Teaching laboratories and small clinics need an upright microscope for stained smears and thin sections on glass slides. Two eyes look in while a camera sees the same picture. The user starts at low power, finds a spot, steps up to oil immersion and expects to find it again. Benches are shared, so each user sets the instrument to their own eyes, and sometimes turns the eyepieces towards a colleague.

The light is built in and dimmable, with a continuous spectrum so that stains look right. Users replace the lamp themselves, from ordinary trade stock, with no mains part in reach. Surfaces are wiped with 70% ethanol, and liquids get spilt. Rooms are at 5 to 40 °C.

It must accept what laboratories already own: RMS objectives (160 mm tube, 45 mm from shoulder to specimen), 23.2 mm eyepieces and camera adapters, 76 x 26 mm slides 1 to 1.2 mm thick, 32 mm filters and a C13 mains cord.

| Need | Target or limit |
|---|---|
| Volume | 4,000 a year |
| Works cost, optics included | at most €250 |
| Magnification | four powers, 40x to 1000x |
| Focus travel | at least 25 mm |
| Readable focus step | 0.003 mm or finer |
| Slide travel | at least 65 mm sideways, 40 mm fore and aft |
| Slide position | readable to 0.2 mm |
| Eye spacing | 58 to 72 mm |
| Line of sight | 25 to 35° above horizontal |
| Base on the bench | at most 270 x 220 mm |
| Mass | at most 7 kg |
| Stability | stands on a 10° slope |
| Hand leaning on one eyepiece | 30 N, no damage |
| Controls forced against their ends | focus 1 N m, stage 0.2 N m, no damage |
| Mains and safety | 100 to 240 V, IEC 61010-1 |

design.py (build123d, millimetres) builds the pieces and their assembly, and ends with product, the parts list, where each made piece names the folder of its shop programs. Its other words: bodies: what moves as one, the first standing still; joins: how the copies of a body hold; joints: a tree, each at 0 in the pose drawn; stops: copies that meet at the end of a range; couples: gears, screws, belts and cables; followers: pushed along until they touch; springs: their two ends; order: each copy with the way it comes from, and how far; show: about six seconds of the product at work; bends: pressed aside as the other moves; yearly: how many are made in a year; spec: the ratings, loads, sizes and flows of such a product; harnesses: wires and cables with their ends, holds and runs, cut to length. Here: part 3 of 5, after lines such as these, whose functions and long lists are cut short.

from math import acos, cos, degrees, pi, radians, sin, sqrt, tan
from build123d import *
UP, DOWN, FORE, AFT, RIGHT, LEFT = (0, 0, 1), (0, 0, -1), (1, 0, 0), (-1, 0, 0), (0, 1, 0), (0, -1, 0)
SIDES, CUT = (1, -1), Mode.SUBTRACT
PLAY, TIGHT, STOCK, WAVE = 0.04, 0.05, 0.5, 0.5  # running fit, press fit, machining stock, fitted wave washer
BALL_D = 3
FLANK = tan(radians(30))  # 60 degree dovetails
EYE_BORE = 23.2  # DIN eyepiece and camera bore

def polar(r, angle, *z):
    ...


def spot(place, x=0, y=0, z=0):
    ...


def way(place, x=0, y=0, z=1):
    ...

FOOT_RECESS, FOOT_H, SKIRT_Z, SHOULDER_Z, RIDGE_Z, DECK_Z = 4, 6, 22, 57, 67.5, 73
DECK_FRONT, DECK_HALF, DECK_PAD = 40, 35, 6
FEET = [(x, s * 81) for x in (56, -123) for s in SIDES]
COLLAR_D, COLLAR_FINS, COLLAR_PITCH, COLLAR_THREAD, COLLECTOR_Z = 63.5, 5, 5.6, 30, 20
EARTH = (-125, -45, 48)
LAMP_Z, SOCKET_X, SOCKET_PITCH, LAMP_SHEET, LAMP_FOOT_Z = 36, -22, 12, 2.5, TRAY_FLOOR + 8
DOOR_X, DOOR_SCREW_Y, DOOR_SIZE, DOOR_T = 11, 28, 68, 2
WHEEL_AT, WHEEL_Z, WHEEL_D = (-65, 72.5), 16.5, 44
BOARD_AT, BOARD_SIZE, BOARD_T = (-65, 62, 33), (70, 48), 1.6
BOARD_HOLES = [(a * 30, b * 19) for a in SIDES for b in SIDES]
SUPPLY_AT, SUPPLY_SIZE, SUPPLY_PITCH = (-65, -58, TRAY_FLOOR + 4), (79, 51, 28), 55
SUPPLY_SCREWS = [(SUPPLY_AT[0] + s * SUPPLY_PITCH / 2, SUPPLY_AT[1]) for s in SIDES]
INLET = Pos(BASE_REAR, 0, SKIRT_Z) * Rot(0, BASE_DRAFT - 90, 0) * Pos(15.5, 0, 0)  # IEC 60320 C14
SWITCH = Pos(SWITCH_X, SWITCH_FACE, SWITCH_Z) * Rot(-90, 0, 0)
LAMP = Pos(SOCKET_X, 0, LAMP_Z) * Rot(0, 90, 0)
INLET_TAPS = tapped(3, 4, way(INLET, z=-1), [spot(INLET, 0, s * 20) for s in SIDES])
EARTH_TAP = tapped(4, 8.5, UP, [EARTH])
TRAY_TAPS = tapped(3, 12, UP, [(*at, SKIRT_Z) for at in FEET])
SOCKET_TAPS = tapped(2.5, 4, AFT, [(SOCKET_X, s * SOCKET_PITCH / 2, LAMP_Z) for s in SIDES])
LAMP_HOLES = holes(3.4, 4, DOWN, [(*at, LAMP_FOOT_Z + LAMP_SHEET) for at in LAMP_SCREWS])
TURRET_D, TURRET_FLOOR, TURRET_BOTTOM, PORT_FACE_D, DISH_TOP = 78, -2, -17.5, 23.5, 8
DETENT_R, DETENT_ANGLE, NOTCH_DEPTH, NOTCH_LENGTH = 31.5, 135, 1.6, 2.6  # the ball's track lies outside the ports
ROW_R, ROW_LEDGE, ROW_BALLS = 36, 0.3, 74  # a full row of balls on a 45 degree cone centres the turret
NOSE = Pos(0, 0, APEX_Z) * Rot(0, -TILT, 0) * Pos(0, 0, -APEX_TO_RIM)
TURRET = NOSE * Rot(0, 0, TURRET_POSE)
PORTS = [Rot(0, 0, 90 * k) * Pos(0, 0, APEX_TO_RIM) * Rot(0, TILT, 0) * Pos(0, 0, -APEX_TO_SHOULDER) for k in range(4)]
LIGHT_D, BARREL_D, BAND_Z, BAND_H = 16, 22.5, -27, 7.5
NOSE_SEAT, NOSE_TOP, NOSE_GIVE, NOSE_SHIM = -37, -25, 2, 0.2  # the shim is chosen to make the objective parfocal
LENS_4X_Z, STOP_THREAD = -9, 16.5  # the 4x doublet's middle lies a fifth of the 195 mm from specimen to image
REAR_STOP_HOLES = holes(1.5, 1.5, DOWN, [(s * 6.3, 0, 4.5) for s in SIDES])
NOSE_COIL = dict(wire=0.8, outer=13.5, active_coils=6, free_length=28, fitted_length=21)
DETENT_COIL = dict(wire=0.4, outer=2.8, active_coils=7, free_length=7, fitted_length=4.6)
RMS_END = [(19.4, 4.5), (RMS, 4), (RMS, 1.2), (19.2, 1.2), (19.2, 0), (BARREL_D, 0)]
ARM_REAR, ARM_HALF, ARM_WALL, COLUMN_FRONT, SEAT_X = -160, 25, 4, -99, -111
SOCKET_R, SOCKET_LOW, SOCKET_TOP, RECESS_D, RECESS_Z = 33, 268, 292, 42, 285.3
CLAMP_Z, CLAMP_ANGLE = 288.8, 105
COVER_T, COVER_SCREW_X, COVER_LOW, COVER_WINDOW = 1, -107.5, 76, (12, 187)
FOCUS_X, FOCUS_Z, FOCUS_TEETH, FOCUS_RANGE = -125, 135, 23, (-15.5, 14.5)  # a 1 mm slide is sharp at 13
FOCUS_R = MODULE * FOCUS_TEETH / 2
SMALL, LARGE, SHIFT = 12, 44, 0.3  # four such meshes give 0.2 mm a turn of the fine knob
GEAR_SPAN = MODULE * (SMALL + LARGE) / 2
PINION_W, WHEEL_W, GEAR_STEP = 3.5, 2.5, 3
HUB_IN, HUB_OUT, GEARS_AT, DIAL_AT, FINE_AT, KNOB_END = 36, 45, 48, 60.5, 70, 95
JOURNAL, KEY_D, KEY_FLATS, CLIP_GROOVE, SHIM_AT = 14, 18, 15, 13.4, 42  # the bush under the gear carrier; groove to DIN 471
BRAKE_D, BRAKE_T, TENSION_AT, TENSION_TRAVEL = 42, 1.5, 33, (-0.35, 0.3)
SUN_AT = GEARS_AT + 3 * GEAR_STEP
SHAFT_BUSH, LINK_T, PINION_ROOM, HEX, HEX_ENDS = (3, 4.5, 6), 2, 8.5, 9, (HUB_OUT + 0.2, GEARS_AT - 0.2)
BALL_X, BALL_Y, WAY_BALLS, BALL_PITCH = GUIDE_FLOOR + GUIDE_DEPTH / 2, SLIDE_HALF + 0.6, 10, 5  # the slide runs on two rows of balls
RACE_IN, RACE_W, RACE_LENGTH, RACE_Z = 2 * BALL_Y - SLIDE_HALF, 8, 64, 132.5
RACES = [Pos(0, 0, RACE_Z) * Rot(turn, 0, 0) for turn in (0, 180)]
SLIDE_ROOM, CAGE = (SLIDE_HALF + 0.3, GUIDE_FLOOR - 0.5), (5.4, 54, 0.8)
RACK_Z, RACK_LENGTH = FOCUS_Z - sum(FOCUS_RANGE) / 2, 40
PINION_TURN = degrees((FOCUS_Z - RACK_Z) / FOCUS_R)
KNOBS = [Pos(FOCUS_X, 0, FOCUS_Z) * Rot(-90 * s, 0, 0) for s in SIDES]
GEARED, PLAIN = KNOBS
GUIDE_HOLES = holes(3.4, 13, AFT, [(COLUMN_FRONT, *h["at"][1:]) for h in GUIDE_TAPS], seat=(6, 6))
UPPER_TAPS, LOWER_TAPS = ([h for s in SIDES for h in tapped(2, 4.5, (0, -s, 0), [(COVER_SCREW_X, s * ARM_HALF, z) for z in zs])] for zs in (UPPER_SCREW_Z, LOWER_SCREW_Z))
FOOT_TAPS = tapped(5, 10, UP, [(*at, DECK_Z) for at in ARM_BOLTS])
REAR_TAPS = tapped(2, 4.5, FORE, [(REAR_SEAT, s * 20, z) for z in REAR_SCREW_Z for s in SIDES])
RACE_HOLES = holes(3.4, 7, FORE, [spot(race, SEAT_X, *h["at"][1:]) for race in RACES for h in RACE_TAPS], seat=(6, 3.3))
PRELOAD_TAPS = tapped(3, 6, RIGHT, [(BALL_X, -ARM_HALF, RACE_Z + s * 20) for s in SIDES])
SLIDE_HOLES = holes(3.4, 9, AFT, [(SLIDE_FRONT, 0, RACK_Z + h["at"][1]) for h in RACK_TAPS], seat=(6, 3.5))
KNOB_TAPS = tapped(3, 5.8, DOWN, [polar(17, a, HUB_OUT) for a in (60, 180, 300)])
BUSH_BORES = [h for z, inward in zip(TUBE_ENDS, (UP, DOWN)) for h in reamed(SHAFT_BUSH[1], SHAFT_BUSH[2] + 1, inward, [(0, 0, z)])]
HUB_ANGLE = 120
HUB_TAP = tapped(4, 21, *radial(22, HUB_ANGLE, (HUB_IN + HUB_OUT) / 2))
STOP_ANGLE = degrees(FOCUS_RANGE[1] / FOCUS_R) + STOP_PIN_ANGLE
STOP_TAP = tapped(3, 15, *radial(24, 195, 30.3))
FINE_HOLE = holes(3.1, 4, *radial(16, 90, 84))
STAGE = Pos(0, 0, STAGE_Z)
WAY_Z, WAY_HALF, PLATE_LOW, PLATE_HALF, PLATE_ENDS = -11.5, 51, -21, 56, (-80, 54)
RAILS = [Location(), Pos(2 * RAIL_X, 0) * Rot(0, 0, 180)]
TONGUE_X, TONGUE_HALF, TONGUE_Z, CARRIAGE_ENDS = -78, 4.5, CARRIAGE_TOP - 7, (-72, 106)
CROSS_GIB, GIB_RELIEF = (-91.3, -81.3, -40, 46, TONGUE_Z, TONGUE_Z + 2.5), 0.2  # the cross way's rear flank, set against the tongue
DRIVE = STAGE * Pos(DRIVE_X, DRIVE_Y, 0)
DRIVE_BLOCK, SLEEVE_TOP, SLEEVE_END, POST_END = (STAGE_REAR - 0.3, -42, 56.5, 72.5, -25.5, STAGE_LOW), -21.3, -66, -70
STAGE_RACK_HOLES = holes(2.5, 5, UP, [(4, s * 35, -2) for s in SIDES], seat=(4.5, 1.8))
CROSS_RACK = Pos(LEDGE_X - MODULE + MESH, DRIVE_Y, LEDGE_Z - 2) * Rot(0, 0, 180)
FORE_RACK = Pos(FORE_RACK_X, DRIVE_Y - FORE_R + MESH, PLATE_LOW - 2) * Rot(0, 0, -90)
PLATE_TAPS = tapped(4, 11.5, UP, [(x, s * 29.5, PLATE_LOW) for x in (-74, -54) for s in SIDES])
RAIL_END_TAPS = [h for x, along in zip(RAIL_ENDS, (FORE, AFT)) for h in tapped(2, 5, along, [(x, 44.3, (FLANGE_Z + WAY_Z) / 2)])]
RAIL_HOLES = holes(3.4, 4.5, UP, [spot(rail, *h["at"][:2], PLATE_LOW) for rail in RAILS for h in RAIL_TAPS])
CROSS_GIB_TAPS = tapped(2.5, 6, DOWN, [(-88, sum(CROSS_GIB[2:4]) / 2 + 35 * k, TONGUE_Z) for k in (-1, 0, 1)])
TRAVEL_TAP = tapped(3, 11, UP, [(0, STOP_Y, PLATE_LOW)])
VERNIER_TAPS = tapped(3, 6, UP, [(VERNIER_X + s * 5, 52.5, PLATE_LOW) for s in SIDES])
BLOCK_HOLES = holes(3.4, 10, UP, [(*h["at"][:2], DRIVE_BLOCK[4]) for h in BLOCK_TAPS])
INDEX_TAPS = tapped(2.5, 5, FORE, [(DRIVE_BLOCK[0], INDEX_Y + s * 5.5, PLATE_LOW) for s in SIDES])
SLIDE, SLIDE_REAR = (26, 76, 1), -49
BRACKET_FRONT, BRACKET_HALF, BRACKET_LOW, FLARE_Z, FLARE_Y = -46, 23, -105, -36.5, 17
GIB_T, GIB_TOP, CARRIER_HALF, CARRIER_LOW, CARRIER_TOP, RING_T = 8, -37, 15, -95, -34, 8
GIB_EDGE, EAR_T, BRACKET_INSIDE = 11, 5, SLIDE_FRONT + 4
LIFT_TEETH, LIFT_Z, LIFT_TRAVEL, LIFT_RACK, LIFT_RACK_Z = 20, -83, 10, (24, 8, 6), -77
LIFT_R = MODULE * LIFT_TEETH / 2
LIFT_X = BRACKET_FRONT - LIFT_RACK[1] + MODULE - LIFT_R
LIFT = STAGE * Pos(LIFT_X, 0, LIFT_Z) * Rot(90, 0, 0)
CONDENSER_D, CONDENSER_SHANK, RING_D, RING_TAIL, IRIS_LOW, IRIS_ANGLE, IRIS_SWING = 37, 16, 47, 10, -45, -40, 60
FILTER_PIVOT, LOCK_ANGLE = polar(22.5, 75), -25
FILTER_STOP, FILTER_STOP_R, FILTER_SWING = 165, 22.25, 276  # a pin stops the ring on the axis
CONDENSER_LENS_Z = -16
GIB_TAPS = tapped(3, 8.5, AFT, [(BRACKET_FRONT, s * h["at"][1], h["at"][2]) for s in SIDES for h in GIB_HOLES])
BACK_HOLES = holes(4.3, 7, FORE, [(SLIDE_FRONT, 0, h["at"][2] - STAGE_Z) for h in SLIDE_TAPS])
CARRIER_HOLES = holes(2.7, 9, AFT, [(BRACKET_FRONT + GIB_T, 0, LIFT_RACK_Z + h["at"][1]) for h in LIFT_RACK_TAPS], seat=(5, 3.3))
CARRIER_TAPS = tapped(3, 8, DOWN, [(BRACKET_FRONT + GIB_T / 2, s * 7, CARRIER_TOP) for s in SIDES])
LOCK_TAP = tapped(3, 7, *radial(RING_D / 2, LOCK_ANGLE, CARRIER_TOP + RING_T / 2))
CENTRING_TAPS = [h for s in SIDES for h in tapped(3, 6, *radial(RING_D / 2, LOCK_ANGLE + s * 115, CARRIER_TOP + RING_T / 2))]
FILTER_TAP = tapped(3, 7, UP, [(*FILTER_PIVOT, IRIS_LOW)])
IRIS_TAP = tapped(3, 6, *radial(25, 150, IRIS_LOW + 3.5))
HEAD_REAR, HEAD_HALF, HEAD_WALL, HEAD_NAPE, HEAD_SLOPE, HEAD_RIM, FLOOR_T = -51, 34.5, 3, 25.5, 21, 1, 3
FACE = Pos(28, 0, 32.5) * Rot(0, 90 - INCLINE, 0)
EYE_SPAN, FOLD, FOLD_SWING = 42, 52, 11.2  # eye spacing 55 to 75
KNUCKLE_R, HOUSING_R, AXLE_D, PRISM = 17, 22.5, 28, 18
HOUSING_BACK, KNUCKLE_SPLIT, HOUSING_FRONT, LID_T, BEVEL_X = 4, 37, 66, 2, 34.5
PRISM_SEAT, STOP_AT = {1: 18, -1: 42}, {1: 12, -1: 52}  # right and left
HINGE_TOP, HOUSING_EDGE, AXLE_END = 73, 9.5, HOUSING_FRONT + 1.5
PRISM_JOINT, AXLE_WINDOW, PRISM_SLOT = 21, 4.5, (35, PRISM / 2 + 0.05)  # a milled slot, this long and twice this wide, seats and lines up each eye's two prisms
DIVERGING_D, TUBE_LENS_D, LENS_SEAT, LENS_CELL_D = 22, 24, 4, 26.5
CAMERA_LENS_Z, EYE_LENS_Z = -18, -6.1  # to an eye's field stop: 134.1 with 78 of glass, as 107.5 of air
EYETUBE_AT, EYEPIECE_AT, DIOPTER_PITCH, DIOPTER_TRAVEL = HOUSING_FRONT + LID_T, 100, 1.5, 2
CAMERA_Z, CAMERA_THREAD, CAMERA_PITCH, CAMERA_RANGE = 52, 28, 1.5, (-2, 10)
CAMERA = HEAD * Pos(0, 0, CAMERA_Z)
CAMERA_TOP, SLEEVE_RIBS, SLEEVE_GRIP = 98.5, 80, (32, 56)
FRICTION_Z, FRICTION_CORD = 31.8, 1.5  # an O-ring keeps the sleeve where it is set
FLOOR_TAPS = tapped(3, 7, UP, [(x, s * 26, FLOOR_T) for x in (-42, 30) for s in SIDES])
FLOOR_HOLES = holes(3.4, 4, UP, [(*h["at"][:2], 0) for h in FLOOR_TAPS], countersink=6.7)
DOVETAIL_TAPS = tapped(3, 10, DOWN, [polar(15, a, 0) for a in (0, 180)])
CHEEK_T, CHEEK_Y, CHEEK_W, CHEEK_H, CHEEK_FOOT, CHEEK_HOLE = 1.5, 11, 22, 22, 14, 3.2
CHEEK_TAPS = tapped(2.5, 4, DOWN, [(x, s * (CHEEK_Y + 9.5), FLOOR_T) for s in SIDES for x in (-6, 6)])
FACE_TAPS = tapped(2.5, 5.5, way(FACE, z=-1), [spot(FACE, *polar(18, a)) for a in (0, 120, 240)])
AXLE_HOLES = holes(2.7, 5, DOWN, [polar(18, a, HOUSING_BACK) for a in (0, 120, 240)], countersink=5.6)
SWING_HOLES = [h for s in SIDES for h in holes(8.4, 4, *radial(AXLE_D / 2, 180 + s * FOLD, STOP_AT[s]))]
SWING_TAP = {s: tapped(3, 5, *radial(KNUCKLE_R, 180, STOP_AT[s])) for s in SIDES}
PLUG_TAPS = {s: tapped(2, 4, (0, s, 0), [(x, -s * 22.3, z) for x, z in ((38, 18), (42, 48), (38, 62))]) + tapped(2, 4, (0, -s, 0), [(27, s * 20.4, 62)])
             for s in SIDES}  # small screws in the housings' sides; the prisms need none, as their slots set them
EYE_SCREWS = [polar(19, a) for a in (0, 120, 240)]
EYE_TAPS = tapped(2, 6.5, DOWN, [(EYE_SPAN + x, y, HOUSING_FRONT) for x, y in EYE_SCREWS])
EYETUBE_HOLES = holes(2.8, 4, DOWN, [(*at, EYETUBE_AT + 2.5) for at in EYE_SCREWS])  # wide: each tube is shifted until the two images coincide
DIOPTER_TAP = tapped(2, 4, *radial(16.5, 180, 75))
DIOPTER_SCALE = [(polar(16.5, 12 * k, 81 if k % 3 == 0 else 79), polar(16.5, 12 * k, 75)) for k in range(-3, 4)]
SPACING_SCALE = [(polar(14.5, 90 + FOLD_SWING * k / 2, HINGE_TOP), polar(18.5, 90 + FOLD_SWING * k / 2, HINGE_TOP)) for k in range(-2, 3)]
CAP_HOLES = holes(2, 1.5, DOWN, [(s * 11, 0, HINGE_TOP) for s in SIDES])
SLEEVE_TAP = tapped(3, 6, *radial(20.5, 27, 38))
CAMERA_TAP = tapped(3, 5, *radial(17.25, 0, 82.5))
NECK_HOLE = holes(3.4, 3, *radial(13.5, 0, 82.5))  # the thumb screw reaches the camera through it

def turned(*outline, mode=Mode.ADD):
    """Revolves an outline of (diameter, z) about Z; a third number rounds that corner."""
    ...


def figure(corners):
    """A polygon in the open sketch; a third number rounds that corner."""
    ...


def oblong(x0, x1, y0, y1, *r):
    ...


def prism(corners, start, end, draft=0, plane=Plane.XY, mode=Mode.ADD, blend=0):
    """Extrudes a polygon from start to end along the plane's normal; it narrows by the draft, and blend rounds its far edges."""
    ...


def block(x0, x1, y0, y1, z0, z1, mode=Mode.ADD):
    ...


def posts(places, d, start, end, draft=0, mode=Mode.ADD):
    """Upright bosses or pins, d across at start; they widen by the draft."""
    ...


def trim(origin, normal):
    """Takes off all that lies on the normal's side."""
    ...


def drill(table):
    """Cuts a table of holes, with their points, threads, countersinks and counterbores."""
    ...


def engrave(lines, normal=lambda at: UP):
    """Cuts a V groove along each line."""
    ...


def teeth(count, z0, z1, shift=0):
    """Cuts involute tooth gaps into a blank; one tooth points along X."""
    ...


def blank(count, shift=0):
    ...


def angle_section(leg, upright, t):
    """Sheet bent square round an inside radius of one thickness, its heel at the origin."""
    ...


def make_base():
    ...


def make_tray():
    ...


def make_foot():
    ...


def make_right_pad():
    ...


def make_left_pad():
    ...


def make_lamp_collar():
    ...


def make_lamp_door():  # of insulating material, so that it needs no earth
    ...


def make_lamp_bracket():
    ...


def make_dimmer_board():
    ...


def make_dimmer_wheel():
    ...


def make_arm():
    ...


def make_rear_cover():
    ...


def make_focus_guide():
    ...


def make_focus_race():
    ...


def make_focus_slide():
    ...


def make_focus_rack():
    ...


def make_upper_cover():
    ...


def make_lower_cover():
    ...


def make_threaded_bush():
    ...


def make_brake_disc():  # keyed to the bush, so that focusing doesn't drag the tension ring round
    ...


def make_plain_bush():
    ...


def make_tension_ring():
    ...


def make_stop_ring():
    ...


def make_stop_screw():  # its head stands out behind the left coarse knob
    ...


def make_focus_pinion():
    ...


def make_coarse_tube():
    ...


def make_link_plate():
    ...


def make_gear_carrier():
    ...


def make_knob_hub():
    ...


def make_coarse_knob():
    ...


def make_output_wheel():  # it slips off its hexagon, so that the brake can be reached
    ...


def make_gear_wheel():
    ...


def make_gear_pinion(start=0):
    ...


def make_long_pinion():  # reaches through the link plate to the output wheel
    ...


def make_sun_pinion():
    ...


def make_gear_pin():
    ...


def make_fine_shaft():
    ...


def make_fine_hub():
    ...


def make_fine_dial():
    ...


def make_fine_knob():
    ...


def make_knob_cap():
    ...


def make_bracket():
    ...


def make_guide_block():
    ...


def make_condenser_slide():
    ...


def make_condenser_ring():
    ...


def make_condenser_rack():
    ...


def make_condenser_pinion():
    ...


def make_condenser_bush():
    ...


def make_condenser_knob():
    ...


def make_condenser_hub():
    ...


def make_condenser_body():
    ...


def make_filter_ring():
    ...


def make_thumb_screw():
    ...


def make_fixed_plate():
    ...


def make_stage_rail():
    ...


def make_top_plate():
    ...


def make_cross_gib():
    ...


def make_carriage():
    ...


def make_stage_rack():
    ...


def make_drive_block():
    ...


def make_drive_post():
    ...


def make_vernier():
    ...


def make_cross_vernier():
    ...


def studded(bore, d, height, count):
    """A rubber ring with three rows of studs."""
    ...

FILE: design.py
def make_detent_spring():
    return make_ring(DETENT_COIL["outer"] - 2 * DETENT_COIL["wire"], DETENT_COIL["outer"], DETENT_COIL["fitted_length"])


def make_barrel_4x():
    with BuildPart() as p:
        turned((15, 4.5), *RMS_END, (BARREL_D, -19), (BARREL_D - 2, -20), (12, -20), (12, LENS_4X_Z), (15, LENS_4X_Z))
    return p.part


def make_barrel_10x():
    with BuildPart() as p:
        turned((12, 4.5), *RMS_END, (BARREL_D, -28), (20.5, -29), (20.5, -36.5), (17.5, -38), (8, -38), (8, -36), (12, -36))
    return p.part


def make_sprung_barrel():
    seat = NOSE_SEAT - NOSE_SHIM
    with BuildPart() as p:
        turned((STOP_THREAD, 4.5), *RMS_END, (BARREL_D, -28), (21, -29), (21, -39), (16.5, -41), (13, -41), (13, seat), (16, seat), (16, 0), (STOP_THREAD, 0))
    return p.part


def make_nose_cell():
    with BuildPart() as p:
        turned((8, NOSE_TOP), (16 - PLAY, NOSE_TOP), (16 - PLAY, NOSE_SEAT), (12.8, NOSE_SEAT), (12.8, -42.5), (6, -44.4), (3, -44.4), (3, -42), (8, -42))
    return p.part


def make_nose_spring():
    return make_ring(NOSE_COIL["outer"] - 2 * NOSE_COIL["wire"], NOSE_COIL["outer"], NOSE_COIL["fitted_length"])


def make_rear_stop():
    seat, end = NOSE_TOP + NOSE_COIL["fitted_length"], NOSE_TOP + NOSE_GIVE
    with BuildPart() as p:
        turned((9, end), (11.5, end), (11.5, seat), (15.6, seat), (15.6, 1), (STOP_THREAD, 1.4), (STOP_THREAD, 4.5), (9, 4.5))
        drill(REAR_STOP_HOLES)
    return p.part


def make_objective_band():
    with BuildPart() as p:
        studded(BARREL_D, BARREL_D + 2.6, BAND_H, 40)
    return p.part


# Head

def head_body(inset=0):
    with BuildPart() as p:
        prism(oblong(HEAD_REAR + inset, 60, inset - HEAD_HALF, HEAD_HALF - inset), HEAD_RIM, 60, 1.2)
        trim((HEAD_REAR, 0, HEAD_NAPE - inset), (-sin(radians(HEAD_SLOPE)), 0, cos(radians(HEAD_SLOPE))))
        trim(spot(FACE, z=-1.3 * inset), way(FACE))
        fillet([e for e in p.edges() if e.center().Z > HEAD_RIM + 1], 1.5)
    return p.part


def head_casting():
    with BuildPart() as room:
        add(head_body(HEAD_WALL))
        posts([h["at"] for h in FLOOR_TAPS], 6.5, FLOOR_T, 40, 1, CUT)
        posts([(-1, 0)], 22, CAMERA_Z + STOCK, 30, 2)
    with BuildPart() as p:
        add(head_body())
        posts([(0, 0)], 33.5, CAMERA_Z + STOCK, 30, 1)
        add(room.part, mode=CUT)
    return p.part


def make_head_housing():
    with BuildPart() as p:
        add(head_casting())
        trim((0, 0, CAMERA_Z), UP)
        turned((0, CAMERA_Z), (CAMERA_THREAD, CAMERA_Z), (CAMERA_THREAD, CAMERA_Z - 9), (CAMERA_THREAD - 1, CAMERA_Z - 9), (CAMERA_THREAD - 1, 33), (0, 33), mode=CUT)
        add(FACE * Pos(0, 0, -7) * Solid.make_cylinder(LENS_CELL_D / 2, 7), mode=CUT)
        drill(FLOOR_TAPS + FACE_TAPS)
    return p.part


def floor_plan():
    half = HEAD_HALF - HEAD_WALL - 0.3
    with BuildSketch() as plan:
        figure(oblong(HEAD_REAR + HEAD_WALL + 0.3, 40, -half, half, 2))
        Circle(LIGHT_D / 2, mode=CUT)  # the prism stands on its rim
        with Locations([h["at"][:2] for h in DOVETAIL_TAPS]):
            Circle(1.7, mode=CUT)
    return plan.sketch


def make_head_floor():
    with BuildPart() as p:
        extrude(floor_plan(), FLOOR_T)
        drill(FLOOR_HOLES + CHEEK_TAPS)
    return p.part


def make_head_dovetail():
    d = RECESS_D - 0.1
    neck = d - 2 * 4.2 * FLANK
    with BuildPart() as p:
        turned((20, -LENS_SEAT), (DIVERGING_D, -LENS_SEAT), (DIVERGING_D, 0), (63, 0), (64, -0.5), (64, -2), (neck, -2), (neck, -3.5), (d, -7.7), (d, -8.5), (20, -8.5))
        drill(DOVETAIL_TAPS)
    return p.part


def make_head_screw():  # its cone lies along the dovetail's flank
    with BuildPart() as p:
        turned((0, 0), (1, 0), (4, 1.5 * FLANK), (4, 15), (3, 15), (3, 16.5), (5, 16.5), (5, 24), (9, 24), (10, 24.5), (10, 37), (8, 38), (0, 38))
    return p.part


def make_prism_cheek():
    with BuildPart() as p:
        prism(angle_section(CHEEK_FOOT, CHEEK_H, CHEEK_T), -CHEEK_W / 2, CHEEK_W / 2, plane=Plane((0, CHEEK_Y, FLOOR_T), x_dir=RIGHT, z_dir=FORE))
        posts([h["at"] for h in CHEEK_TAPS[:2]], CHEEK_HOLE, FLOOR_T, FLOOR_T + CHEEK_T, mode=CUT)
    return p.part


def axle_blank():
    seat, cell = EYE_LENS_Z + LENS_SEAT, LENS_CELL_D - PLAY
    with BuildPart() as p:
        turned((23.5, 6), (22, 6), (22, seat), (TUBE_LENS_D, seat), (TUBE_LENS_D, EYE_LENS_Z), (cell, EYE_LENS_Z), (cell, 0), (43, 0), (43, HOUSING_BACK - 0.5), (42, HOUSING_BACK),
               (AXLE_D - PLAY, HOUSING_BACK), (AXLE_D - PLAY, AXLE_END), (25, AXLE_END), (25, 62), (25.2, 62), (25.2, 60.5), (23.5, 60.5))
    return p.part


def make_hinge_axle():
    with BuildPart() as p:
        add(axle_blank())
        for s in SIDES:
            prism(oblong(AXLE_WINDOW, 20, -20, 20), PRISM_SEAT[s] - 0.5, PRISM_SEAT[s] + PRISM + 0.5, plane=Plane.XY.rotated((0, 0, s * FOLD)), mode=CUT)
        drill(AXLE_HOLES + SWING_HOLES)
    return p.part


def housing_plan(side, inset=0):
    """Round the eyetube and back to the hinge, with a flat where the two housings close on each other."""
    r = HOUSING_R - inset
    x, y = polar(r, side * 99)
    with BuildSketch() as plan:
        figure([(0, side * (KNUCKLE_R - 1 - inset)), (0, side * 1.3 * inset), (27 + inset / 3, -side * r, 10), (EYE_SPAN, -side * r), (EYE_SPAN + x, y)])
        with Locations((EYE_SPAN, 0)):
            Circle(r)
    return plan.sketch


def knuckle_room(side):
    """Where the other housing's knuckle lies."""
    seam, end = KNUCKLE_SPLIT + side * STOCK, HOUSING_FRONT + STOCK if side > 0 else 0
    with BuildPart() as p:
        posts([(0, 0)], 2 * KNUCKLE_R + 0.6, seam, end, 1)
        prism(oblong(-5, HOUSING_EDGE, *sorted((side * 8, side * 20))), end, seam, 1)
    return p.part

def housing_room(side):
    with BuildPart() as p:
        extrude(Pos(0, 0, HOUSING_FRONT + STOCK) * housing_plan(side, 2.5), HOUSING_BACK + 2.5 - HOUSING_FRONT, taper=0.9)
        posts([(0, 0)], 2 * KNUCKLE_R + 6, HOUSING_FRONT + STOCK, HOUSING_BACK, 0.9, CUT)
        trim((BEVEL_X - 3.5, 0, HOUSING_BACK), (1, 0, -1))
        for (x, y), outward in zip(EYE_SCREWS, (FORE, RIGHT, LEFT)):
            prism(oblong(-3.3, 10, -3.3, 3.3, 3), HOUSING_BACK, HOUSING_FRONT + STOCK, 0.9, Plane((EYE_SPAN + x, y, 0), x_dir=outward, z_dir=UP), CUT)
        prism(oblong(18, 34, -2.5, 2.5), HOUSING_BACK, PRISM_SEAT[side] + STOCK, 1, mode=CUT)
        prism(oblong(0, 26, 0.2 - PRISM / 2, PRISM / 2 - 0.2), HOUSING_FRONT + STOCK, PRISM_SEAT[side] + STOCK, 1)
        posts([(0, 0)], AXLE_D - 2.8, HOUSING_BACK - STOCK, HOUSING_FRONT + STOCK, 1)
        if side > 0:
            add(knuckle_room(side))
    return p.part


def housing_casting(side):
    with BuildPart() as p:
        extrude(Pos(0, 0, HOUSING_FRONT + STOCK) * housing_plan(side), HOUSING_BACK - HOUSING_FRONT, taper=0.6)
        posts([(0, 0)], 2 * KNUCKLE_R, HOUSING_FRONT + STOCK, HOUSING_BACK - STOCK, -0.6)
        trim((BEVEL_X, 0, HOUSING_BACK), (1, 0, -1))
        if side < 0:
            add(knuckle_room(side), mode=CUT)
        add(housing_room(side), mode=CUT)
    return p.part


def housing(side):
    with BuildPart() as p:
        add(housing_casting(side))
        trim((0, 0, HOUSING_FRONT), UP)
        trim((0, 0, HOUSING_BACK), DOWN)
        posts([(0, 0)], AXLE_D, 0, HOUSING_FRONT, mode=CUT)
        posts([(0, 0)], 2 * KNUCKLE_R + 0.4, KNUCKLE_SPLIT, KNUCKLE_SPLIT + side, mode=CUT)
        prism(oblong(-8, PRISM_SLOT[0], -PRISM_SLOT[1], PRISM_SLOT[1], 8), PRISM_SEAT[side], HOUSING_FRONT, mode=CUT)
        drill(EYE_TAPS + SWING_TAP[side] + PLUG_TAPS[side])
    return p.part


def make_right_housing():
    return housing(1)


def make_left_housing():
    return housing(-1)


def make_housing_lid():
    with BuildPart() as p:
        with BuildSketch():
            add(housing_plan(1))
            Circle(KNUCKLE_R + 0.5, mode=CUT)
            Rectangle(2 * HOUSING_EDGE, 2 * HOUSING_R, mode=CUT)
            with Locations((EYE_SPAN, 0)):
                Circle(11, mode=CUT)
                with Locations(EYE_SCREWS):
                    Circle(1.2, mode=CUT)
        extrude(amount=LID_T)
    return p.part


def make_hinge_cap():
    with BuildPart() as p:
        turned((0, 62), (24, 62), (25, 62.5), (25, 65.2), (23.8, 65.2), (23.8, AXLE_END), (34, AXLE_END), (34, 68.3), (37, 68.3), (37, HINGE_TOP - 0.5), (36, HINGE_TOP), (0, HINGE_TOP))
        drill(CAP_HOLES)
        engrave(SPACING_SCALE)
    return p.part


def make_eyetube():
    with BuildPart() as p:
        turned((23.5, EYETUBE_AT), (43, EYETUBE_AT), (43, 70), (42, 70.5), (25.8, 70.5), (25.8, 78), (28, 78), (28, 83.2), (26.4, 84), (23.5, 84))
        drill(EYETUBE_HOLES)
    return p.part


def make_diopter_ring():
    with BuildPart() as p:
        turned((28, 72.5), (33, 72.5), (33, 90), (35, 91), (35, 99), (33, EYEPIECE_AT), (EYE_BORE + 1, EYEPIECE_AT), (EYE_BORE, EYEPIECE_AT - 0.5), (EYE_BORE, 89.5), (28.4, 89.5), (28.4, 87), (28, 87))
        drill(DIOPTER_TAP)
        engrave(DIOPTER_SCALE, lambda at: (*at[:2], 0))
    return p.part


def make_eyepiece_barrel():
    d = EYE_BORE - PLAY
    with BuildPart() as p:
        turned((21, -20), (d - 0.6, -20), (d, -19.5), (d, 0), (29, 0), (29, 26), (27.5, 27), (18, 27), (15, 24.5), (15, 23.5), (20, 23.5), (20, -3), (21.2, -3), (21.2, -4), (21, -4))
    return p.part


def make_field_stop():  # field number 18
    with BuildPart() as p:
        turned((18, -10), (21, -10), (21, -5), (19.8, -5), (19.8, 8), (18, 8))
    return p.part


def make_camera_foot():
    seat, low, high = CAMERA_LENS_Z + LENS_SEAT, FRICTION_Z - 1.1, FRICTION_Z + 1.1
    with BuildPart() as p:
        turned((23, seat), (TUBE_LENS_D, seat), (TUBE_LENS_D, CAMERA_LENS_Z), (LENS_CELL_D, CAMERA_LENS_Z), (LENS_CELL_D, -7), (CAMERA_THREAD, -7), (CAMERA_THREAD, -2), (26.5, -2), (26.5, 0),
               (34, 0), (34, 10), (38, 10), (38, 16.5), (35.5, 18), (33, 18), (33, low), (30.6, low), (30.6, high), (33, high),
               (33, 34), (30.5, 34), (30.5, 49.5), (33, 49.5), (33, 56), (31, 57), (23, 57))
    return p.part


def make_camera_sleeve():
    d, (low, high) = blank(SLEEVE_RIBS), SLEEVE_GRIP
    with BuildPart() as p:
        turned((33.2, 20), (37, 20), (38, 20.5), (38, low), (d, low), (d, high), (38, high), (38, 68), (34, 70), (26, 70), (26, 62.5), (33.4, 62.5), (33.4, 60), (33, 60), (33, 41), (33.2, 41))
        teeth(SLEEVE_RIBS, *SLEEVE_GRIP)  # the ribs of the grip, hobbed like teeth
        drill(SLEEVE_TAP)
    return p.part


def make_camera_neck():
    with BuildPart() as p:
        turned((23.7, 62.5), (25.6, 62.5), (26.07, 63.2), (26.07, 70), (28, 70), (28, 72), (26, 72.7), (26, 74.3), (28, 75), (28, 77), (27 - PLAY, 77), (27 - PLAY, 94),
               (EYE_BORE, 94), (EYE_BORE, 72), (23.7, 71))  # the bore is eased where the press fit closes it
        drill(NECK_HOLE)
    return p.part


def make_camera_collar():
    with BuildPart() as p:
        turned((27, 77), (33.5, 77), (34.5, 77.5), (34.5, CAMERA_TOP - 0.5), (33.5, CAMERA_TOP), (EYE_BORE + 1, CAMERA_TOP), (EYE_BORE, CAMERA_TOP - 0.5), (EYE_BORE, 94.5), (27, 94.5))
        drill(CAMERA_TAP)
    return p.part


def make_dust_cap():
    with BuildPart() as p:
        turned((19.8, -6), (22.8, -6), (23, 0), (26, 0), (25.7, 5, 0.8), (10, 5), (9.6, 4.6), (0, 4.6), (0, 2.6), (19.4, 2.6))
    return p.part


# Bought parts

def make_ring(bore, d, height):
    with BuildPart() as p:
        turned(*oblong(bore, d, 0, height))
    return p.part


def make_wave_washer(bore, d, t, waves, free, fitted):
    sunk = min(0.15, (free - fitted) / 2)
    rise = fitted + 2 * sunk - t
    rims = [Edge.make_spline([polar(size / 2, a, rise * sin(radians(waves * a / 2)) ** 2 - sunk) for a in range(0, 360, 15)], periodic=True) for size in (bore, d)]
    with BuildPart() as p:
        add(Solid.extrude(Face.make_surface_from_curves(*rims), (0, 0, t)))
    return p.part


def make_o_ring(middle, cord):
    with BuildPart() as p:
        Torus(middle / 2, cord / 2)
    return p.part


def make_insert():
    with BuildPart() as p:
        turned(*oblong(3, 4, -4, 0))
    return p.part


def make_grooved_pin(d, length):
    with BuildPart() as p:
        posts([(0, 0)], d + 0.03, 0, length)
    return p.part


def make_clip(groove, d, t, gap):
    with BuildPart() as p:
        turned(*oblong(groove, d, 0, t))
        block(0, d, -gap / 2, gap / 2, 0, t, CUT)
    return p.part


def make_screw(name):
    standard, size = name.split()
    d, length = map(float, size.lstrip("M").split("x"))
    tip = [(0, -length), (0.76 * d, -length), (d, 0.12 * d - length)]
    with BuildPart() as p:
        if standard == "ISO4026":
            top = 0
            turned(*tip, (d, 0), (0, 0))
        elif standard == "ISO10642":
            top = 0
            turned(*tip, (d, -0.62 * d), (2.24 * d, 0), (0, 0))
        elif standard == "ISO4762":
            head, top = {2.5: 4.5, 3: 5.5, 4: 7, 5: 8.5}[d], d
            turned(*tip, (d, 0), (head, 0), (head, top), (0, top))
        else:
            head, top = {2: (4, 1.6), 2.5: (5, 2.1), 2.9: (5.5, 2.4), 3: (5.6, 2.4), 4: (8, 3.1)}[d]
            turned(*tip, (d, 0), (head, 0), (head, top, 0.55 * top), (0, top))
        with BuildSketch(Plane.XY.offset(top)):
            if standard in ("ISO7045", "TAPPING"):
                Rectangle(d, d / 4)
                Rectangle(d / 4, d)
            else:
                RegularPolygon(0.29 * d if standard == "ISO4026" else 0.42 * d, 6)
        extrude(amount=-0.45 * d, mode=CUT)
    return p.part


def make_lens(d, edge, crown, nose=()):
    """A lens or cemented group, by its outside: flat below, or with a smaller front lens (diameter, height)."""
    with BuildPart() as p:
        with BuildSketch(Plane.XZ):
            with BuildLine():
                Polyline((0, edge + crown), (0, 0), (d / 2 - PLAY / 2, 0), (d / 2 - PLAY / 2, edge))
                TangentArc((0, edge + crown), (d / 2 - PLAY / 2, edge), tangent=(1, 0))
            make_face()
        revolve(axis=Axis.Z)
        if nose:
            posts([(0, 0)], nose[0] - PLAY, 0, -nose[1])
    return p.part


def make_head_prism():
    with BuildPart() as p:
        prism([(-10, FLOOR_T), (10, FLOOR_T), (18, 15), (8, 32.3), (-10, 32.3), (-19, 16)], -CHEEK_Y, CHEEK_Y, plane=Plane.XZ)
    return p.part


def make_inner_prism(splits):
    with BuildPart() as p:
        prism([(-PRISM / 2, 0), (PRISM_JOINT, 0), (PRISM_JOINT, PRISM), (-PRISM / 2 if splits else PRISM / 2, PRISM)], -PRISM / 2, PRISM / 2, plane=Plane.XZ)
        for s in SIDES:  # clear of the axle's bore
            trim((2 - PRISM / 2, s * PRISM / 2, 0), (-1, s, 0))
    return p.part


def make_outer_prism():
    with BuildPart() as p:
        prism([(PRISM_JOINT, 0), (EYE_SPAN - PRISM / 2, 0), (EYE_SPAN + PRISM / 2, PRISM), (PRISM_JOINT, PRISM)], -PRISM / 2, PRISM / 2, plane=Plane.XZ)
    return p.part


def make_path_block():  # gives the right eye as much glass as the splitter gives the left
    with BuildPart() as p:
        block(-PRISM / 2, PRISM / 2, -PRISM / 2, PRISM / 2, 0, PRISM)
    return p.part


def make_iris():  # bought as a unit with its leaves
    with BuildPart() as p:
        turned((28, 0.5), (40 - PLAY, 0.5), (40 - PLAY, 1), (34, 1), (34, 2.3), (40 - PLAY, 2.3), (40 - PLAY, 7), (28, 7), (28, 4), (20, 4), (20, 3.5), (28, 3.5))
    return p.part


def make_iris_lever():
    with BuildPart() as p:
        turned(*oblong(34.1, 39.5, 1.05, 2.25))
        prism([(19, 1.05), (31, 1.05), (38, -6), (38.9, -5.2), (31.5, 2.25), (19, 2.25)], -2, 2, plane=Plane.XZ)
    return p.part


def make_bulb():  # G4
    with BuildPart() as p:
        turned((0, 9), (7, 9), (9, 16), (9, 29, 3), (0, 31))
        posts([(s * 2, 0) for s in SIDES], 0.7, 2.5, 9)
    return p.part


def make_lamp_socket():
    with BuildPart() as p:
        posts([(0, 0)], 17, 0, 9)
        posts([(s * 2, 0) for s in SIDES], 0.7, 2, 9, mode=CUT)
        posts([(0, s * SOCKET_PITCH / 2) for s in SIDES], 2.7, 0, 9, mode=CUT)
        posts([(0, s * SOCKET_PITCH / 2) for s in SIDES], 5.4, 5, 9, mode=CUT)
    return p.part


def make_supply():
    length, width, height = SUPPLY_SIZE
    with BuildPart() as p:
        block(-length / 2, length / 2, -width / 2, width / 2, 0, height)
        block(-length / 2, 12 - length / 2, -width / 2, width / 2, 18, height, CUT)
        posts([(s * SUPPLY_PITCH / 2, 0) for s in SIDES], 3, 0, 5, mode=CUT)
    return p.part


def make_inlet():
    with BuildPart() as p:
        prism(oblong(-15.5, 15.5, -24, 24, 3), 0, 3)
        block(-13.5, 13.5, -14, 14, -20, 0)
        block(-5, 12, -12.2, 12.2, -14, 3, CUT)
        block(-13, -7, -11, 11, 3, 4)  # fuse drawer
        posts([(0, s * 20) for s in SIDES], 3.4, 0, 3, mode=CUT)
    return p.part


def make_cord_plug():
    with BuildPart() as p:
        block(-5, 12.03, -12.2, 12.2, -14, 4)
        prism(oblong(-6, 13, -13, 13, 4), 4, 32, 4)
        posts([(3.5, 0)], 9, 47, 32, 6)
    return p.part


def make_switch():
    with BuildPart() as p:
        block(-10.5, 10.5, -7, 7, 0, 1.5)
        block(-9.5, 9.5, -6.3, 6.3, -12, 0)
        prism([(-10.3, -3.5), (10.3, -3.5), (9.5, -8), (-9.5, -8)], -3, 3, plane=Plane.XZ)
        block(-8, 8, -5, 5, -5, 1.5, CUT)
    return p.part


def make_rocker():
    with BuildPart() as p:
        prism([(-7, -2), (7, -2), (7, 2), (0, 2.5), (-7, 4.5)], -4.95, 4.95, plane=Plane.XZ)
    return p.part


def make_potentiometer():
    with BuildPart() as p:
        block(-5, 5, -5.5, 5.5, -7, 0)
        posts([(0, 0)], 6.1, -7, -2, mode=CUT)
    return p.part


def make_potentiometer_shaft():
    with BuildPart() as p:
        posts([(0, 0)], 6.03, -17, -2)
        block(1.5, 4, -4, 4, -17, -12, CUT)
    return p.part


def make_ball():
    with BuildPart() as p:
        Sphere(BALL_D / 2)
    return p.part


def make_ball_row():
    with BuildPart() as p:
        with PolarLocations(ROW_R, ROW_BALLS):
            Sphere(BALL_D / 2)
    return p.part


def make_ball_cage():  # with its balls
    with BuildPart() as p:
        Box(*CAGE)
        with GridLocations(0, BALL_PITCH, 1, WAY_BALLS):
            Sphere(BALL_D / 2)
    return p.part


def make_specimen_slide():
    with BuildPart() as p:
        block(0, SLIDE[0], -SLIDE[1] / 2, SLIDE[1] / 2, 0, SLIDE[2])
    return p.part


# Places

def facing(at, up):
    return Plane(at, z_dir=up).location


def screwed(table, grip, place=Location()):
    """Places of the screws in a table of holes, their heads grip above the mouths."""
    return [place * facing(Vector(h["at"]) - Vector(h["along"]) * grip, -Vector(h["along"])) for h in table]


SCREWS = {
    "Tray screw": "ISO7045 M3x25", "Arm bolt": "ISO4762 M5x12", "Earth screw": "ISO7045 M4x8", "Inlet screw": "ISO7045 M3x6", "Door screw": "ISO7045 M3x6",
    "Supply screw": "ISO7045 M3x10", "Lamp screw": "TAPPING 2.9x9.5", "Socket screw": "ISO7045 M2.5x8", "Board screw": "TAPPING 2.9x9.5",
    "Guide screw": "ISO4762 M3x12", "Cover screw": "ISO7045 M2x4", "Focus rack screw": "ISO4762 M3x10", "Bracket screw": "ISO4762 M4x10", "Race screw": "ISO4762 M3x8", "Preload screw": "ISO4026 M3x5",
    "Knob screw": "ISO7045 M3x8", "Hub set screw": "ISO4026 M4x16", "Link screw": "ISO7045 M3x10", "Fine set screw": "ISO4026 M3x14", "Centring screw": "ISO4026 M3x5",
    "Block screw": "ISO4762 M3x10", "Condenser rack screw": "ISO4762 M2.5x8", "Ring screw": "ISO4762 M3x14", "Filter screw": "ISO7045 M3x8", "Iris set screw": "ISO4026 M3x5",
    "Plate screw": "ISO4762 M4x12", "Travel screw": "ISO4762 M3x16", "Stage rack screw": "ISO7045 M2x6", "Drive screw": "ISO4762 M3x16", "Carriage stop screw": "ISO4762 M3x20",
    "Vernier screw": "ISO4762 M3x8", "Cross vernier screw": "ISO7045 M2.5x10", "Knob set screw": "ISO4026 M3x10", "Pivot screw": "ISO10642 M2.5x6", "Rail screw": "ISO4762 M3x8",
    "Rail end screw": "ISO7045 M2x4", "Gib screw": "ISO4762 M2.5x6", "Dish screw": "ISO7045 M3x10", "Floor screw": "ISO10642 M3x8", "Dovetail screw": "ISO7045 M3x8", "Cheek screw": "ISO7045 M2.5x4",
    "Axle screw": "ISO10642 M2.5x8", "Swing screw": "ISO4026 M3x4", "Prism screw": "ISO4026 M2x3", "Eyetube screw": "ISO7045 M2x10", "Diopter screw": "ISO4026 M2x3", "Sleeve screw": "ISO4026 M3x5",
}
WAVE_WASHERS = {  # bore, outside, thickness, waves, free and fitted height, newtons as fitted
    "Tension washer": (33, BRAKE_D, 0.5, 3, 2.9, HUB_IN - BRAKE_T - TENSION_AT, 130), "Hinge washer": (28.3, 33.5, 0.5, 3, 2.4, AXLE_END - HOUSING_FRONT, 80),
    "Fine washer": (3.2, 7, 0.12, 2, 0.65, WAVE, 10), "Filter washer": (3.2, 7, 0.12, 2, 0.65, WAVE, 10), "Condenser washer": (6.4, 12, 0.3, 2, 0.7, WAVE, 50),
    "Sleeve washer": (8.2, 11.5, 0.12, 3, 0.9, WAVE, 12), "Cross washer": (4.3, 9, 0.15, 2, 0.65, WAVE, 12), "Turret washer": (8.4, 16, 0.3, 2, 0.9, WAVE, 60),
}
LENSES = {  # name, then diameter, edge, crown and front lens
    "Collector lens": ("frosted collector lens 42 mm", 42, 2, 5), "Condenser lens": ("Abbe condenser lens 30 mm", 30, 3, 6),
    "Condenser top lens": ("Abbe condenser top lens NA 1.25", 15, 2, 5, (13, 1.5)), "Lens 4x": ("achromat doublet 4x / 0.10, focal length 31", 15, 4, 1),
    "Lens 10x": ("achromat lens group 10x / 0.25", 12, 14, 1), "Lens 40x": ("achromat lens group 40x / 0.65", 8, 10, 1, (3, 2.4)),
    "Lens 100x": ("achromat lens group 100x / 1.25 oil", 8, 12, 1, (3, 2.6)), "Eyepiece lens": ("wide-field eyepiece lens group 10x", 20, 15.2, 1.5),
    "Diverging lens": ("negative achromat lens 22 mm, focal length -112", DIVERGING_D, 3.8, -0.8), "Tube lens": ("achromat lens 24 mm, focal length 110", TUBE_LENS_D, 2.8, 1),
}
TIP_R = 19.8  # where the head screw's tip meets the dovetail
HEAD_SCREW = facing(polar(TIP_R, CLAMP_ANGLE, CLAMP_Z), polar(1, CLAMP_ANGLE, 0))
THUMB_SCREWS = screwed(LOCK_TAP, (CONDENSER_D - RING_D) / 2, STAGE) + screwed(CAMERA_TAP, -3.75, CAMERA)
STOP_SCREW, = screwed(STOP_TAP, -14, PLAIN)
LIFT_KNOB = LIFT * Pos(0, 0, 24 + WAVE)
DETENT = NOSE * Pos(polar(DETENT_R, DETENT_ANGLE, TURRET_FLOOR + BALL_D / 2))
STEPPED = [GEARED * Pos(x, 0, GEARS_AT + k * GEAR_STEP) for k, x in enumerate((GEAR_SPAN, 0, GEAR_SPAN))]
OBJECTIVES = [TURRET * port for port in PORTS]  # 4x, 40x, 100x, 10x
POT = Pos(*WHEEL_AT, BOARD_AT[2])
IRIS = STAGE * Pos(0, 0, IRIS_LOW) * Rot(0, 0, IRIS_ANGLE)

if __name__ == "__main__":
    screw = {name: make_screw(size) for name, size in SCREWS.items()}
    washer = {name: make_wave_washer(*sizes) for name, (*sizes, _) in WAVE_WASHERS.items()}
    lens = {name: make_lens(*sizes) for name, (_, *sizes) in LENSES.items()}
    upright, half_tooth = Rot(90, 0, 0), Rot(0, 0, 180 / SMALL)

    def each(piece, places):
        return [place * piece for place in places]

    assembly = Compound(children=[
        Location() * make_base(),  # Base-1
        Location() * make_tray(),  # Tray-1
        *each(make_foot(), [Pos(at) for at in FEET]),  # Foot
        *each(make_ring(3.2, 9, 0.8), [facing((*at, FOOT_RECESS), DOWN) for at in FEET]),  # Foot washer
        *each(screw["Tray screw"], screwed(TRAY_TAPS, SKIRT_Z - FOOT_RECESS + 0.8)),  # Tray screw
        Location() * make_right_pad(),  # Right pad-1
        Location() * make_left_pad(),  # Left pad-1
        Pos(0, 0, DECK_Z) * make_lamp_collar(),  # Lamp collar-1
        Pos(0, 0, DECK_Z + COLLECTOR_Z) * lens["Collector lens"],  # Collector lens-1
        Pos(DOOR_X, 0, FOOT_H) * make_lamp_door(),  # Lamp door-1
        *each(make_insert(), [facing((DOOR_X, s * DOOR_SCREW_Y, FOOT_H), DOWN) for s in SIDES]),  # Door insert
        *each(screw["Door screw"], [facing((DOOR_X, s * DOOR_SCREW_Y, FOOT_H - DOOR_T), DOWN) for s in SIDES]),  # Door screw
        Location() * make_lamp_bracket(),  # Lamp bracket-1
        *each(screw["Lamp screw"], screwed(LAMP_HOLES, 0)),  # Lamp screw
        LAMP * make_lamp_socket(),  # Lamp socket-1
        *each(screw["Socket screw"], screwed(SOCKET_TAPS, 5)),  # Socket screw
        LAMP * make_bulb(),  # Bulb-1
        Pos(SUPPLY_AT) * make_supply(),  # Supply-1
        *each(screw["Supply screw"], [facing((*at, FOOT_H), DOWN) for at in SUPPLY_SCREWS]),  # Supply screw
        INLET * make_inlet(),  # Inlet-1
        *each(screw["Inlet screw"], screwed(INLET_TAPS, 3)),  # Inlet screw
        INLET * make_cord_plug(),  # Cord plug-1
        Pos(EARTH) * Pos(0, 0, -0.8) * make_ring(4.3, 9, 0.8),  # Earth washer-1
        *each(screw["Earth screw"], screwed(EARTH_TAP, 0.8)),  # Earth screw
        SWITCH * make_switch(),  # Switch-1
        SWITCH * make_rocker(),  # Rocker-1
        Pos(BOARD_AT) * make_dimmer_board(),  # Dimmer board-1
        *each(screw["Board screw"], [Pos(BOARD_AT) * Pos(*at, BOARD_T) for at in BOARD_HOLES]),  # Board screw
        POT * make_potentiometer(),  # Potentiometer-1
        POT * make_potentiometer_shaft(),  # Potentiometer shaft-1
        Pos(*WHEEL_AT, WHEEL_Z) * make_dimmer_wheel(),  # Dimmer wheel-1

        Location() * make_arm(),  # Arm-1
        *each(screw["Arm bolt"], screwed(FOOT_TAPS, DECK_PAD)),  # Arm bolt
        Location() * make_rear_cover(),  # Rear cover-1
        Location() * make_focus_guide(),  # Focus guide-1
        *each(screw["Guide screw"], screwed(GUIDE_HOLES, -6)),  # Guide screw
        Location() * make_focus_slide(),  # Focus slide-1
        *each(make_focus_race(), RACES),  # Focus race
        *each(screw["Race screw"], screwed(RACE_HOLES, -3.3)),  # Race screw
        *each(screw["Preload screw"], screwed(PRELOAD_TAPS, RACE_IN + RACE_W + 5 - ARM_HALF)),  # Preload screw
        *each(make_ball_cage(), [race * Pos(BALL_X, BALL_Y) * upright for race in RACES]),  # Ball cage
        Pos(FOCUS_X + FOCUS_R, 0, RACK_Z) * upright * make_focus_rack(),  # Focus rack-1
        *each(screw["Focus rack screw"], screwed(SLIDE_HOLES, -3.5)),  # Focus rack screw
        Location() * make_upper_cover(),  # Upper cover-1
        Location() * make_lower_cover(),  # Lower cover-1
        *each(screw["Cover screw"], screwed(UPPER_TAPS + LOWER_TAPS + REAR_TAPS, COVER_T)),  # Cover screw
        GEARED * Rot(0, 0, PINION_TURN) * make_focus_pinion(),  # Focus pinion-1
        GEARED * make_threaded_bush(),  # Threaded bush-1
        PLAIN * make_plain_bush(),  # Plain bush-1
        GEARED * make_tension_ring(),  # Tension ring-1
        GEARED * Pos(0, 0, TENSION_AT) * washer["Tension washer"],  # Tension washer-1
        GEARED * Pos(0, 0, HUB_IN - BRAKE_T) * make_brake_disc(),  # Brake disc-1
        GEARED * Pos(0, 0, SHIM_AT) * make_ring(JOURNAL, 20, 0.5),  # Carrier shim-1
        GEARED * Pos(0, 0, SHIM_AT + 0.5) * make_clip(CLIP_GROOVE, 18, 1, 2),  # Carrier clip-1
        PLAIN * make_stop_ring(),  # Stop ring-1
        STOP_SCREW * make_stop_screw(),  # Stop screw-1
        *each(make_grooved_pin(3, 8), [PLAIN * Pos(polar(GEAR_SPAN, STOP_ANGLE, ARM_HALF + 2.5)), PLAIN * Pos(GEAR_SPAN, 0, HUB_IN - 2.6)]),  # Stop pin
        GEARED * make_gear_carrier(),  # Gear carrier-1
        PLAIN * make_knob_hub(),  # Knob hub-1
        *each(screw["Hub set screw"], screwed(HUB_TAP, -1, PLAIN)),  # Hub set screw
        *each(make_coarse_knob(), KNOBS),  # Coarse knob
        *each(screw["Knob screw"], screwed(KNOB_TAPS, GEARS_AT - HUB_OUT, PLAIN)),  # Knob screw
        GEARED * Rot(0, 0, -HUB_ANGLE) * make_coarse_tube(),  # Coarse tube-1
        *each(make_ring(SHAFT_BUSH[0], SHAFT_BUSH[1] + 0.02, SHAFT_BUSH[2]), [GEARED * facing(h["at"], h["along"]) for h in BUSH_BORES]),  # Shaft bush
        GEARED * Pos(0, 0, GEARS_AT) * make_link_plate(),  # Link plate-1
        *each(screw["Link screw"], screwed(KNOB_TAPS, GEARS_AT + LINK_T - HUB_OUT, GEARED)),  # Link screw
        GEARED * make_output_wheel(),  # Output wheel-1
        STEPPED[0] * half_tooth * make_long_pinion(),  # Long pinion-1
        *each(make_gear_pinion(), [place * half_tooth for place in STEPPED[1:]]),  # Gear pinion
        *each(make_gear_wheel(), STEPPED),  # Gear wheel
        GEARED * Pos(GEAR_SPAN, 0, 0) * make_gear_pin(),  # Gear pin-1
        GEARED * Pos(0, 0, SUN_AT) * half_tooth * make_sun_pinion(),  # Sun pinion-1
        GEARED * make_fine_shaft(),  # Fine shaft-1
        PLAIN * Pos(0, 0, DIAL_AT - WAVE) * washer["Fine washer"],  # Fine washer-1
        GEARED * make_fine_dial(),  # Fine dial-1
        PLAIN * make_fine_hub(),  # Fine hub-1
        *each(make_fine_knob(), KNOBS),  # Fine knob
        *each(screw["Fine set screw"], [at for side in KNOBS for at in screwed(FINE_HOLE, -0.5, side)]),  # Fine set screw
        *each(make_knob_cap(), [side * Pos(0, 0, KNOB_END - 0.8) for side in KNOBS]),  # Knob cap

        STAGE * make_bracket(),  # Bracket-1
        *each(screw["Bracket screw"], [at for h in BACK_HOLES for at in screwed([{**h, "along": AFT}], 4 + (PLATE_LOW + 3 - h["at"][2]) * tan(radians(1)), STAGE)]),  # Bracket screw
        *each(make_guide_block(), [STAGE, STAGE * Pos(0, 0, BRACKET_LOW + GIB_TOP) * Rot(180, 0, 0)]),  # Guide block
        *each(screw["Block screw"], screwed(GIB_TAPS, GIB_T - 3.5, STAGE)),  # Block screw
        STAGE * make_condenser_slide(),  # Condenser slide-1
        STAGE * Pos(LIFT_X + LIFT_R, 0, LIFT_RACK_Z) * upright * make_condenser_rack(),  # Condenser rack-1
        *each(screw["Condenser rack screw"], screwed(CARRIER_HOLES, -3.3, STAGE)),  # Condenser rack screw
        LIFT * Rot(0, 0, degrees((LIFT_RACK_Z - LIFT_Z) / LIFT_R)) * make_condenser_pinion(),  # Condenser pinion-1
        LIFT * make_condenser_bush(),  # Condenser bush-1
        LIFT * Pos(0, 0, 24) * washer["Condenser washer"],  # Condenser washer-1
        LIFT_KNOB * make_condenser_hub(),  # Condenser hub-1
        LIFT_KNOB * make_condenser_knob(),  # Condenser knob-1
        STAGE * make_condenser_ring(),  # Condenser ring-1
        *each(screw["Ring screw"], screwed(CARRIER_TAPS, RING_T, STAGE)),  # Ring screw

        *each(screw["Centring screw"], screwed(CENTRING_TAPS, 0, STAGE)),  # Centring screw
        STAGE * make_condenser_body(),  # Condenser body-1
        STAGE * facing((0, 0, CONDENSER_LENS_Z), DOWN) * lens["Condenser lens"],  # Condenser lens-1
        STAGE * facing((0, 0, -2), DOWN) * lens["Condenser top lens"],  # Condenser top lens-1
        IRIS * make_iris(),  # Iris-1
        IRIS * make_iris_lever(),  # Iris lever-1
        *each(screw["Iris set screw"], screwed(IRIS_TAP, 0, STAGE)),  # Iris set screw
        STAGE * Pos(0, 0, IRIS_LOW) * make_filter_ring(),  # Filter ring-1
        STAGE * Pos(polar(FILTER_STOP_R, FILTER_STOP, IRIS_LOW - 3)) * make_grooved_pin(2, 8),  # Filter pin-1
        STAGE * Pos(*FILTER_PIVOT, IRIS_LOW - 3 - WAVE) * washer["Filter washer"],  # Filter washer-1
        *each(screw["Filter screw"], screwed(FILTER_TAP, 3 + WAVE, STAGE)),  # Filter screw
        *each(make_thumb_screw(), THUMB_SCREWS),  # Thumb screw

        STAGE * make_fixed_plate(),  # Fixed plate-1
        *each(make_stage_rail(), [STAGE * rail for rail in RAILS]),  # Stage rail
        *each(screw["Rail screw"], screwed(RAIL_HOLES, 0, STAGE)),  # Rail screw
        *each(screw["Rail end screw"], [at for rail, h in zip(RAILS, RAIL_END_TAPS[::-1]) for at in screwed([h], 0, STAGE * rail)]),  # Rail end screw
        *each(screw["Plate screw"], screwed(PLATE_TAPS, EAR_T, STAGE)),  # Plate screw
        *each(screw["Travel screw"], screwed(TRAVEL_TAP, 0, STAGE)),  # Travel screw
        STAGE * make_vernier(),  # Vernier-1
        *each(screw["Vernier screw"], screwed(VERNIER_TAPS, 4, STAGE)),  # Vernier screw
        STAGE * make_top_plate(),  # Top plate-1
        STAGE * make_carriage(),  # Carriage-1
        STAGE * make_cross_gib(),  # Cross gib-1
        *each(screw["Gib screw"], screwed(CROSS_GIB_TAPS, CROSS_GIB[5] - TONGUE_Z, STAGE)),  # Gib screw
        *each(make_stage_rack(), [STAGE * FORE_RACK, STAGE * CROSS_RACK]),  # Stage rack
        *each(screw["Stage rack screw"], [at for place in (FORE_RACK, CROSS_RACK) for at in screwed(STAGE_RACK_HOLES, -1.8, STAGE * place)]),  # Stage rack screw
        STAGE * make_drive_block(),  # Drive block-1
        STAGE * make_cross_vernier(),  # Cross vernier-1
        *each(screw["Cross vernier screw"], screwed(INDEX_TAPS, 6, STAGE)),  # Cross vernier screw
        *each(screw["Carriage stop screw"], screwed(BLOCK_HOLES[:1], 0, STAGE)),  # Carriage stop screw
        *each(screw["Drive screw"], screwed(BLOCK_HOLES[1:], 0, STAGE)),  # Drive screw
        DRIVE * make_drive_post(),  # Drive post-1
        DRIVE * Pos(0, 0, SLEEVE_END - WAVE) * washer["Sleeve washer"],  # Sleeve washer-1
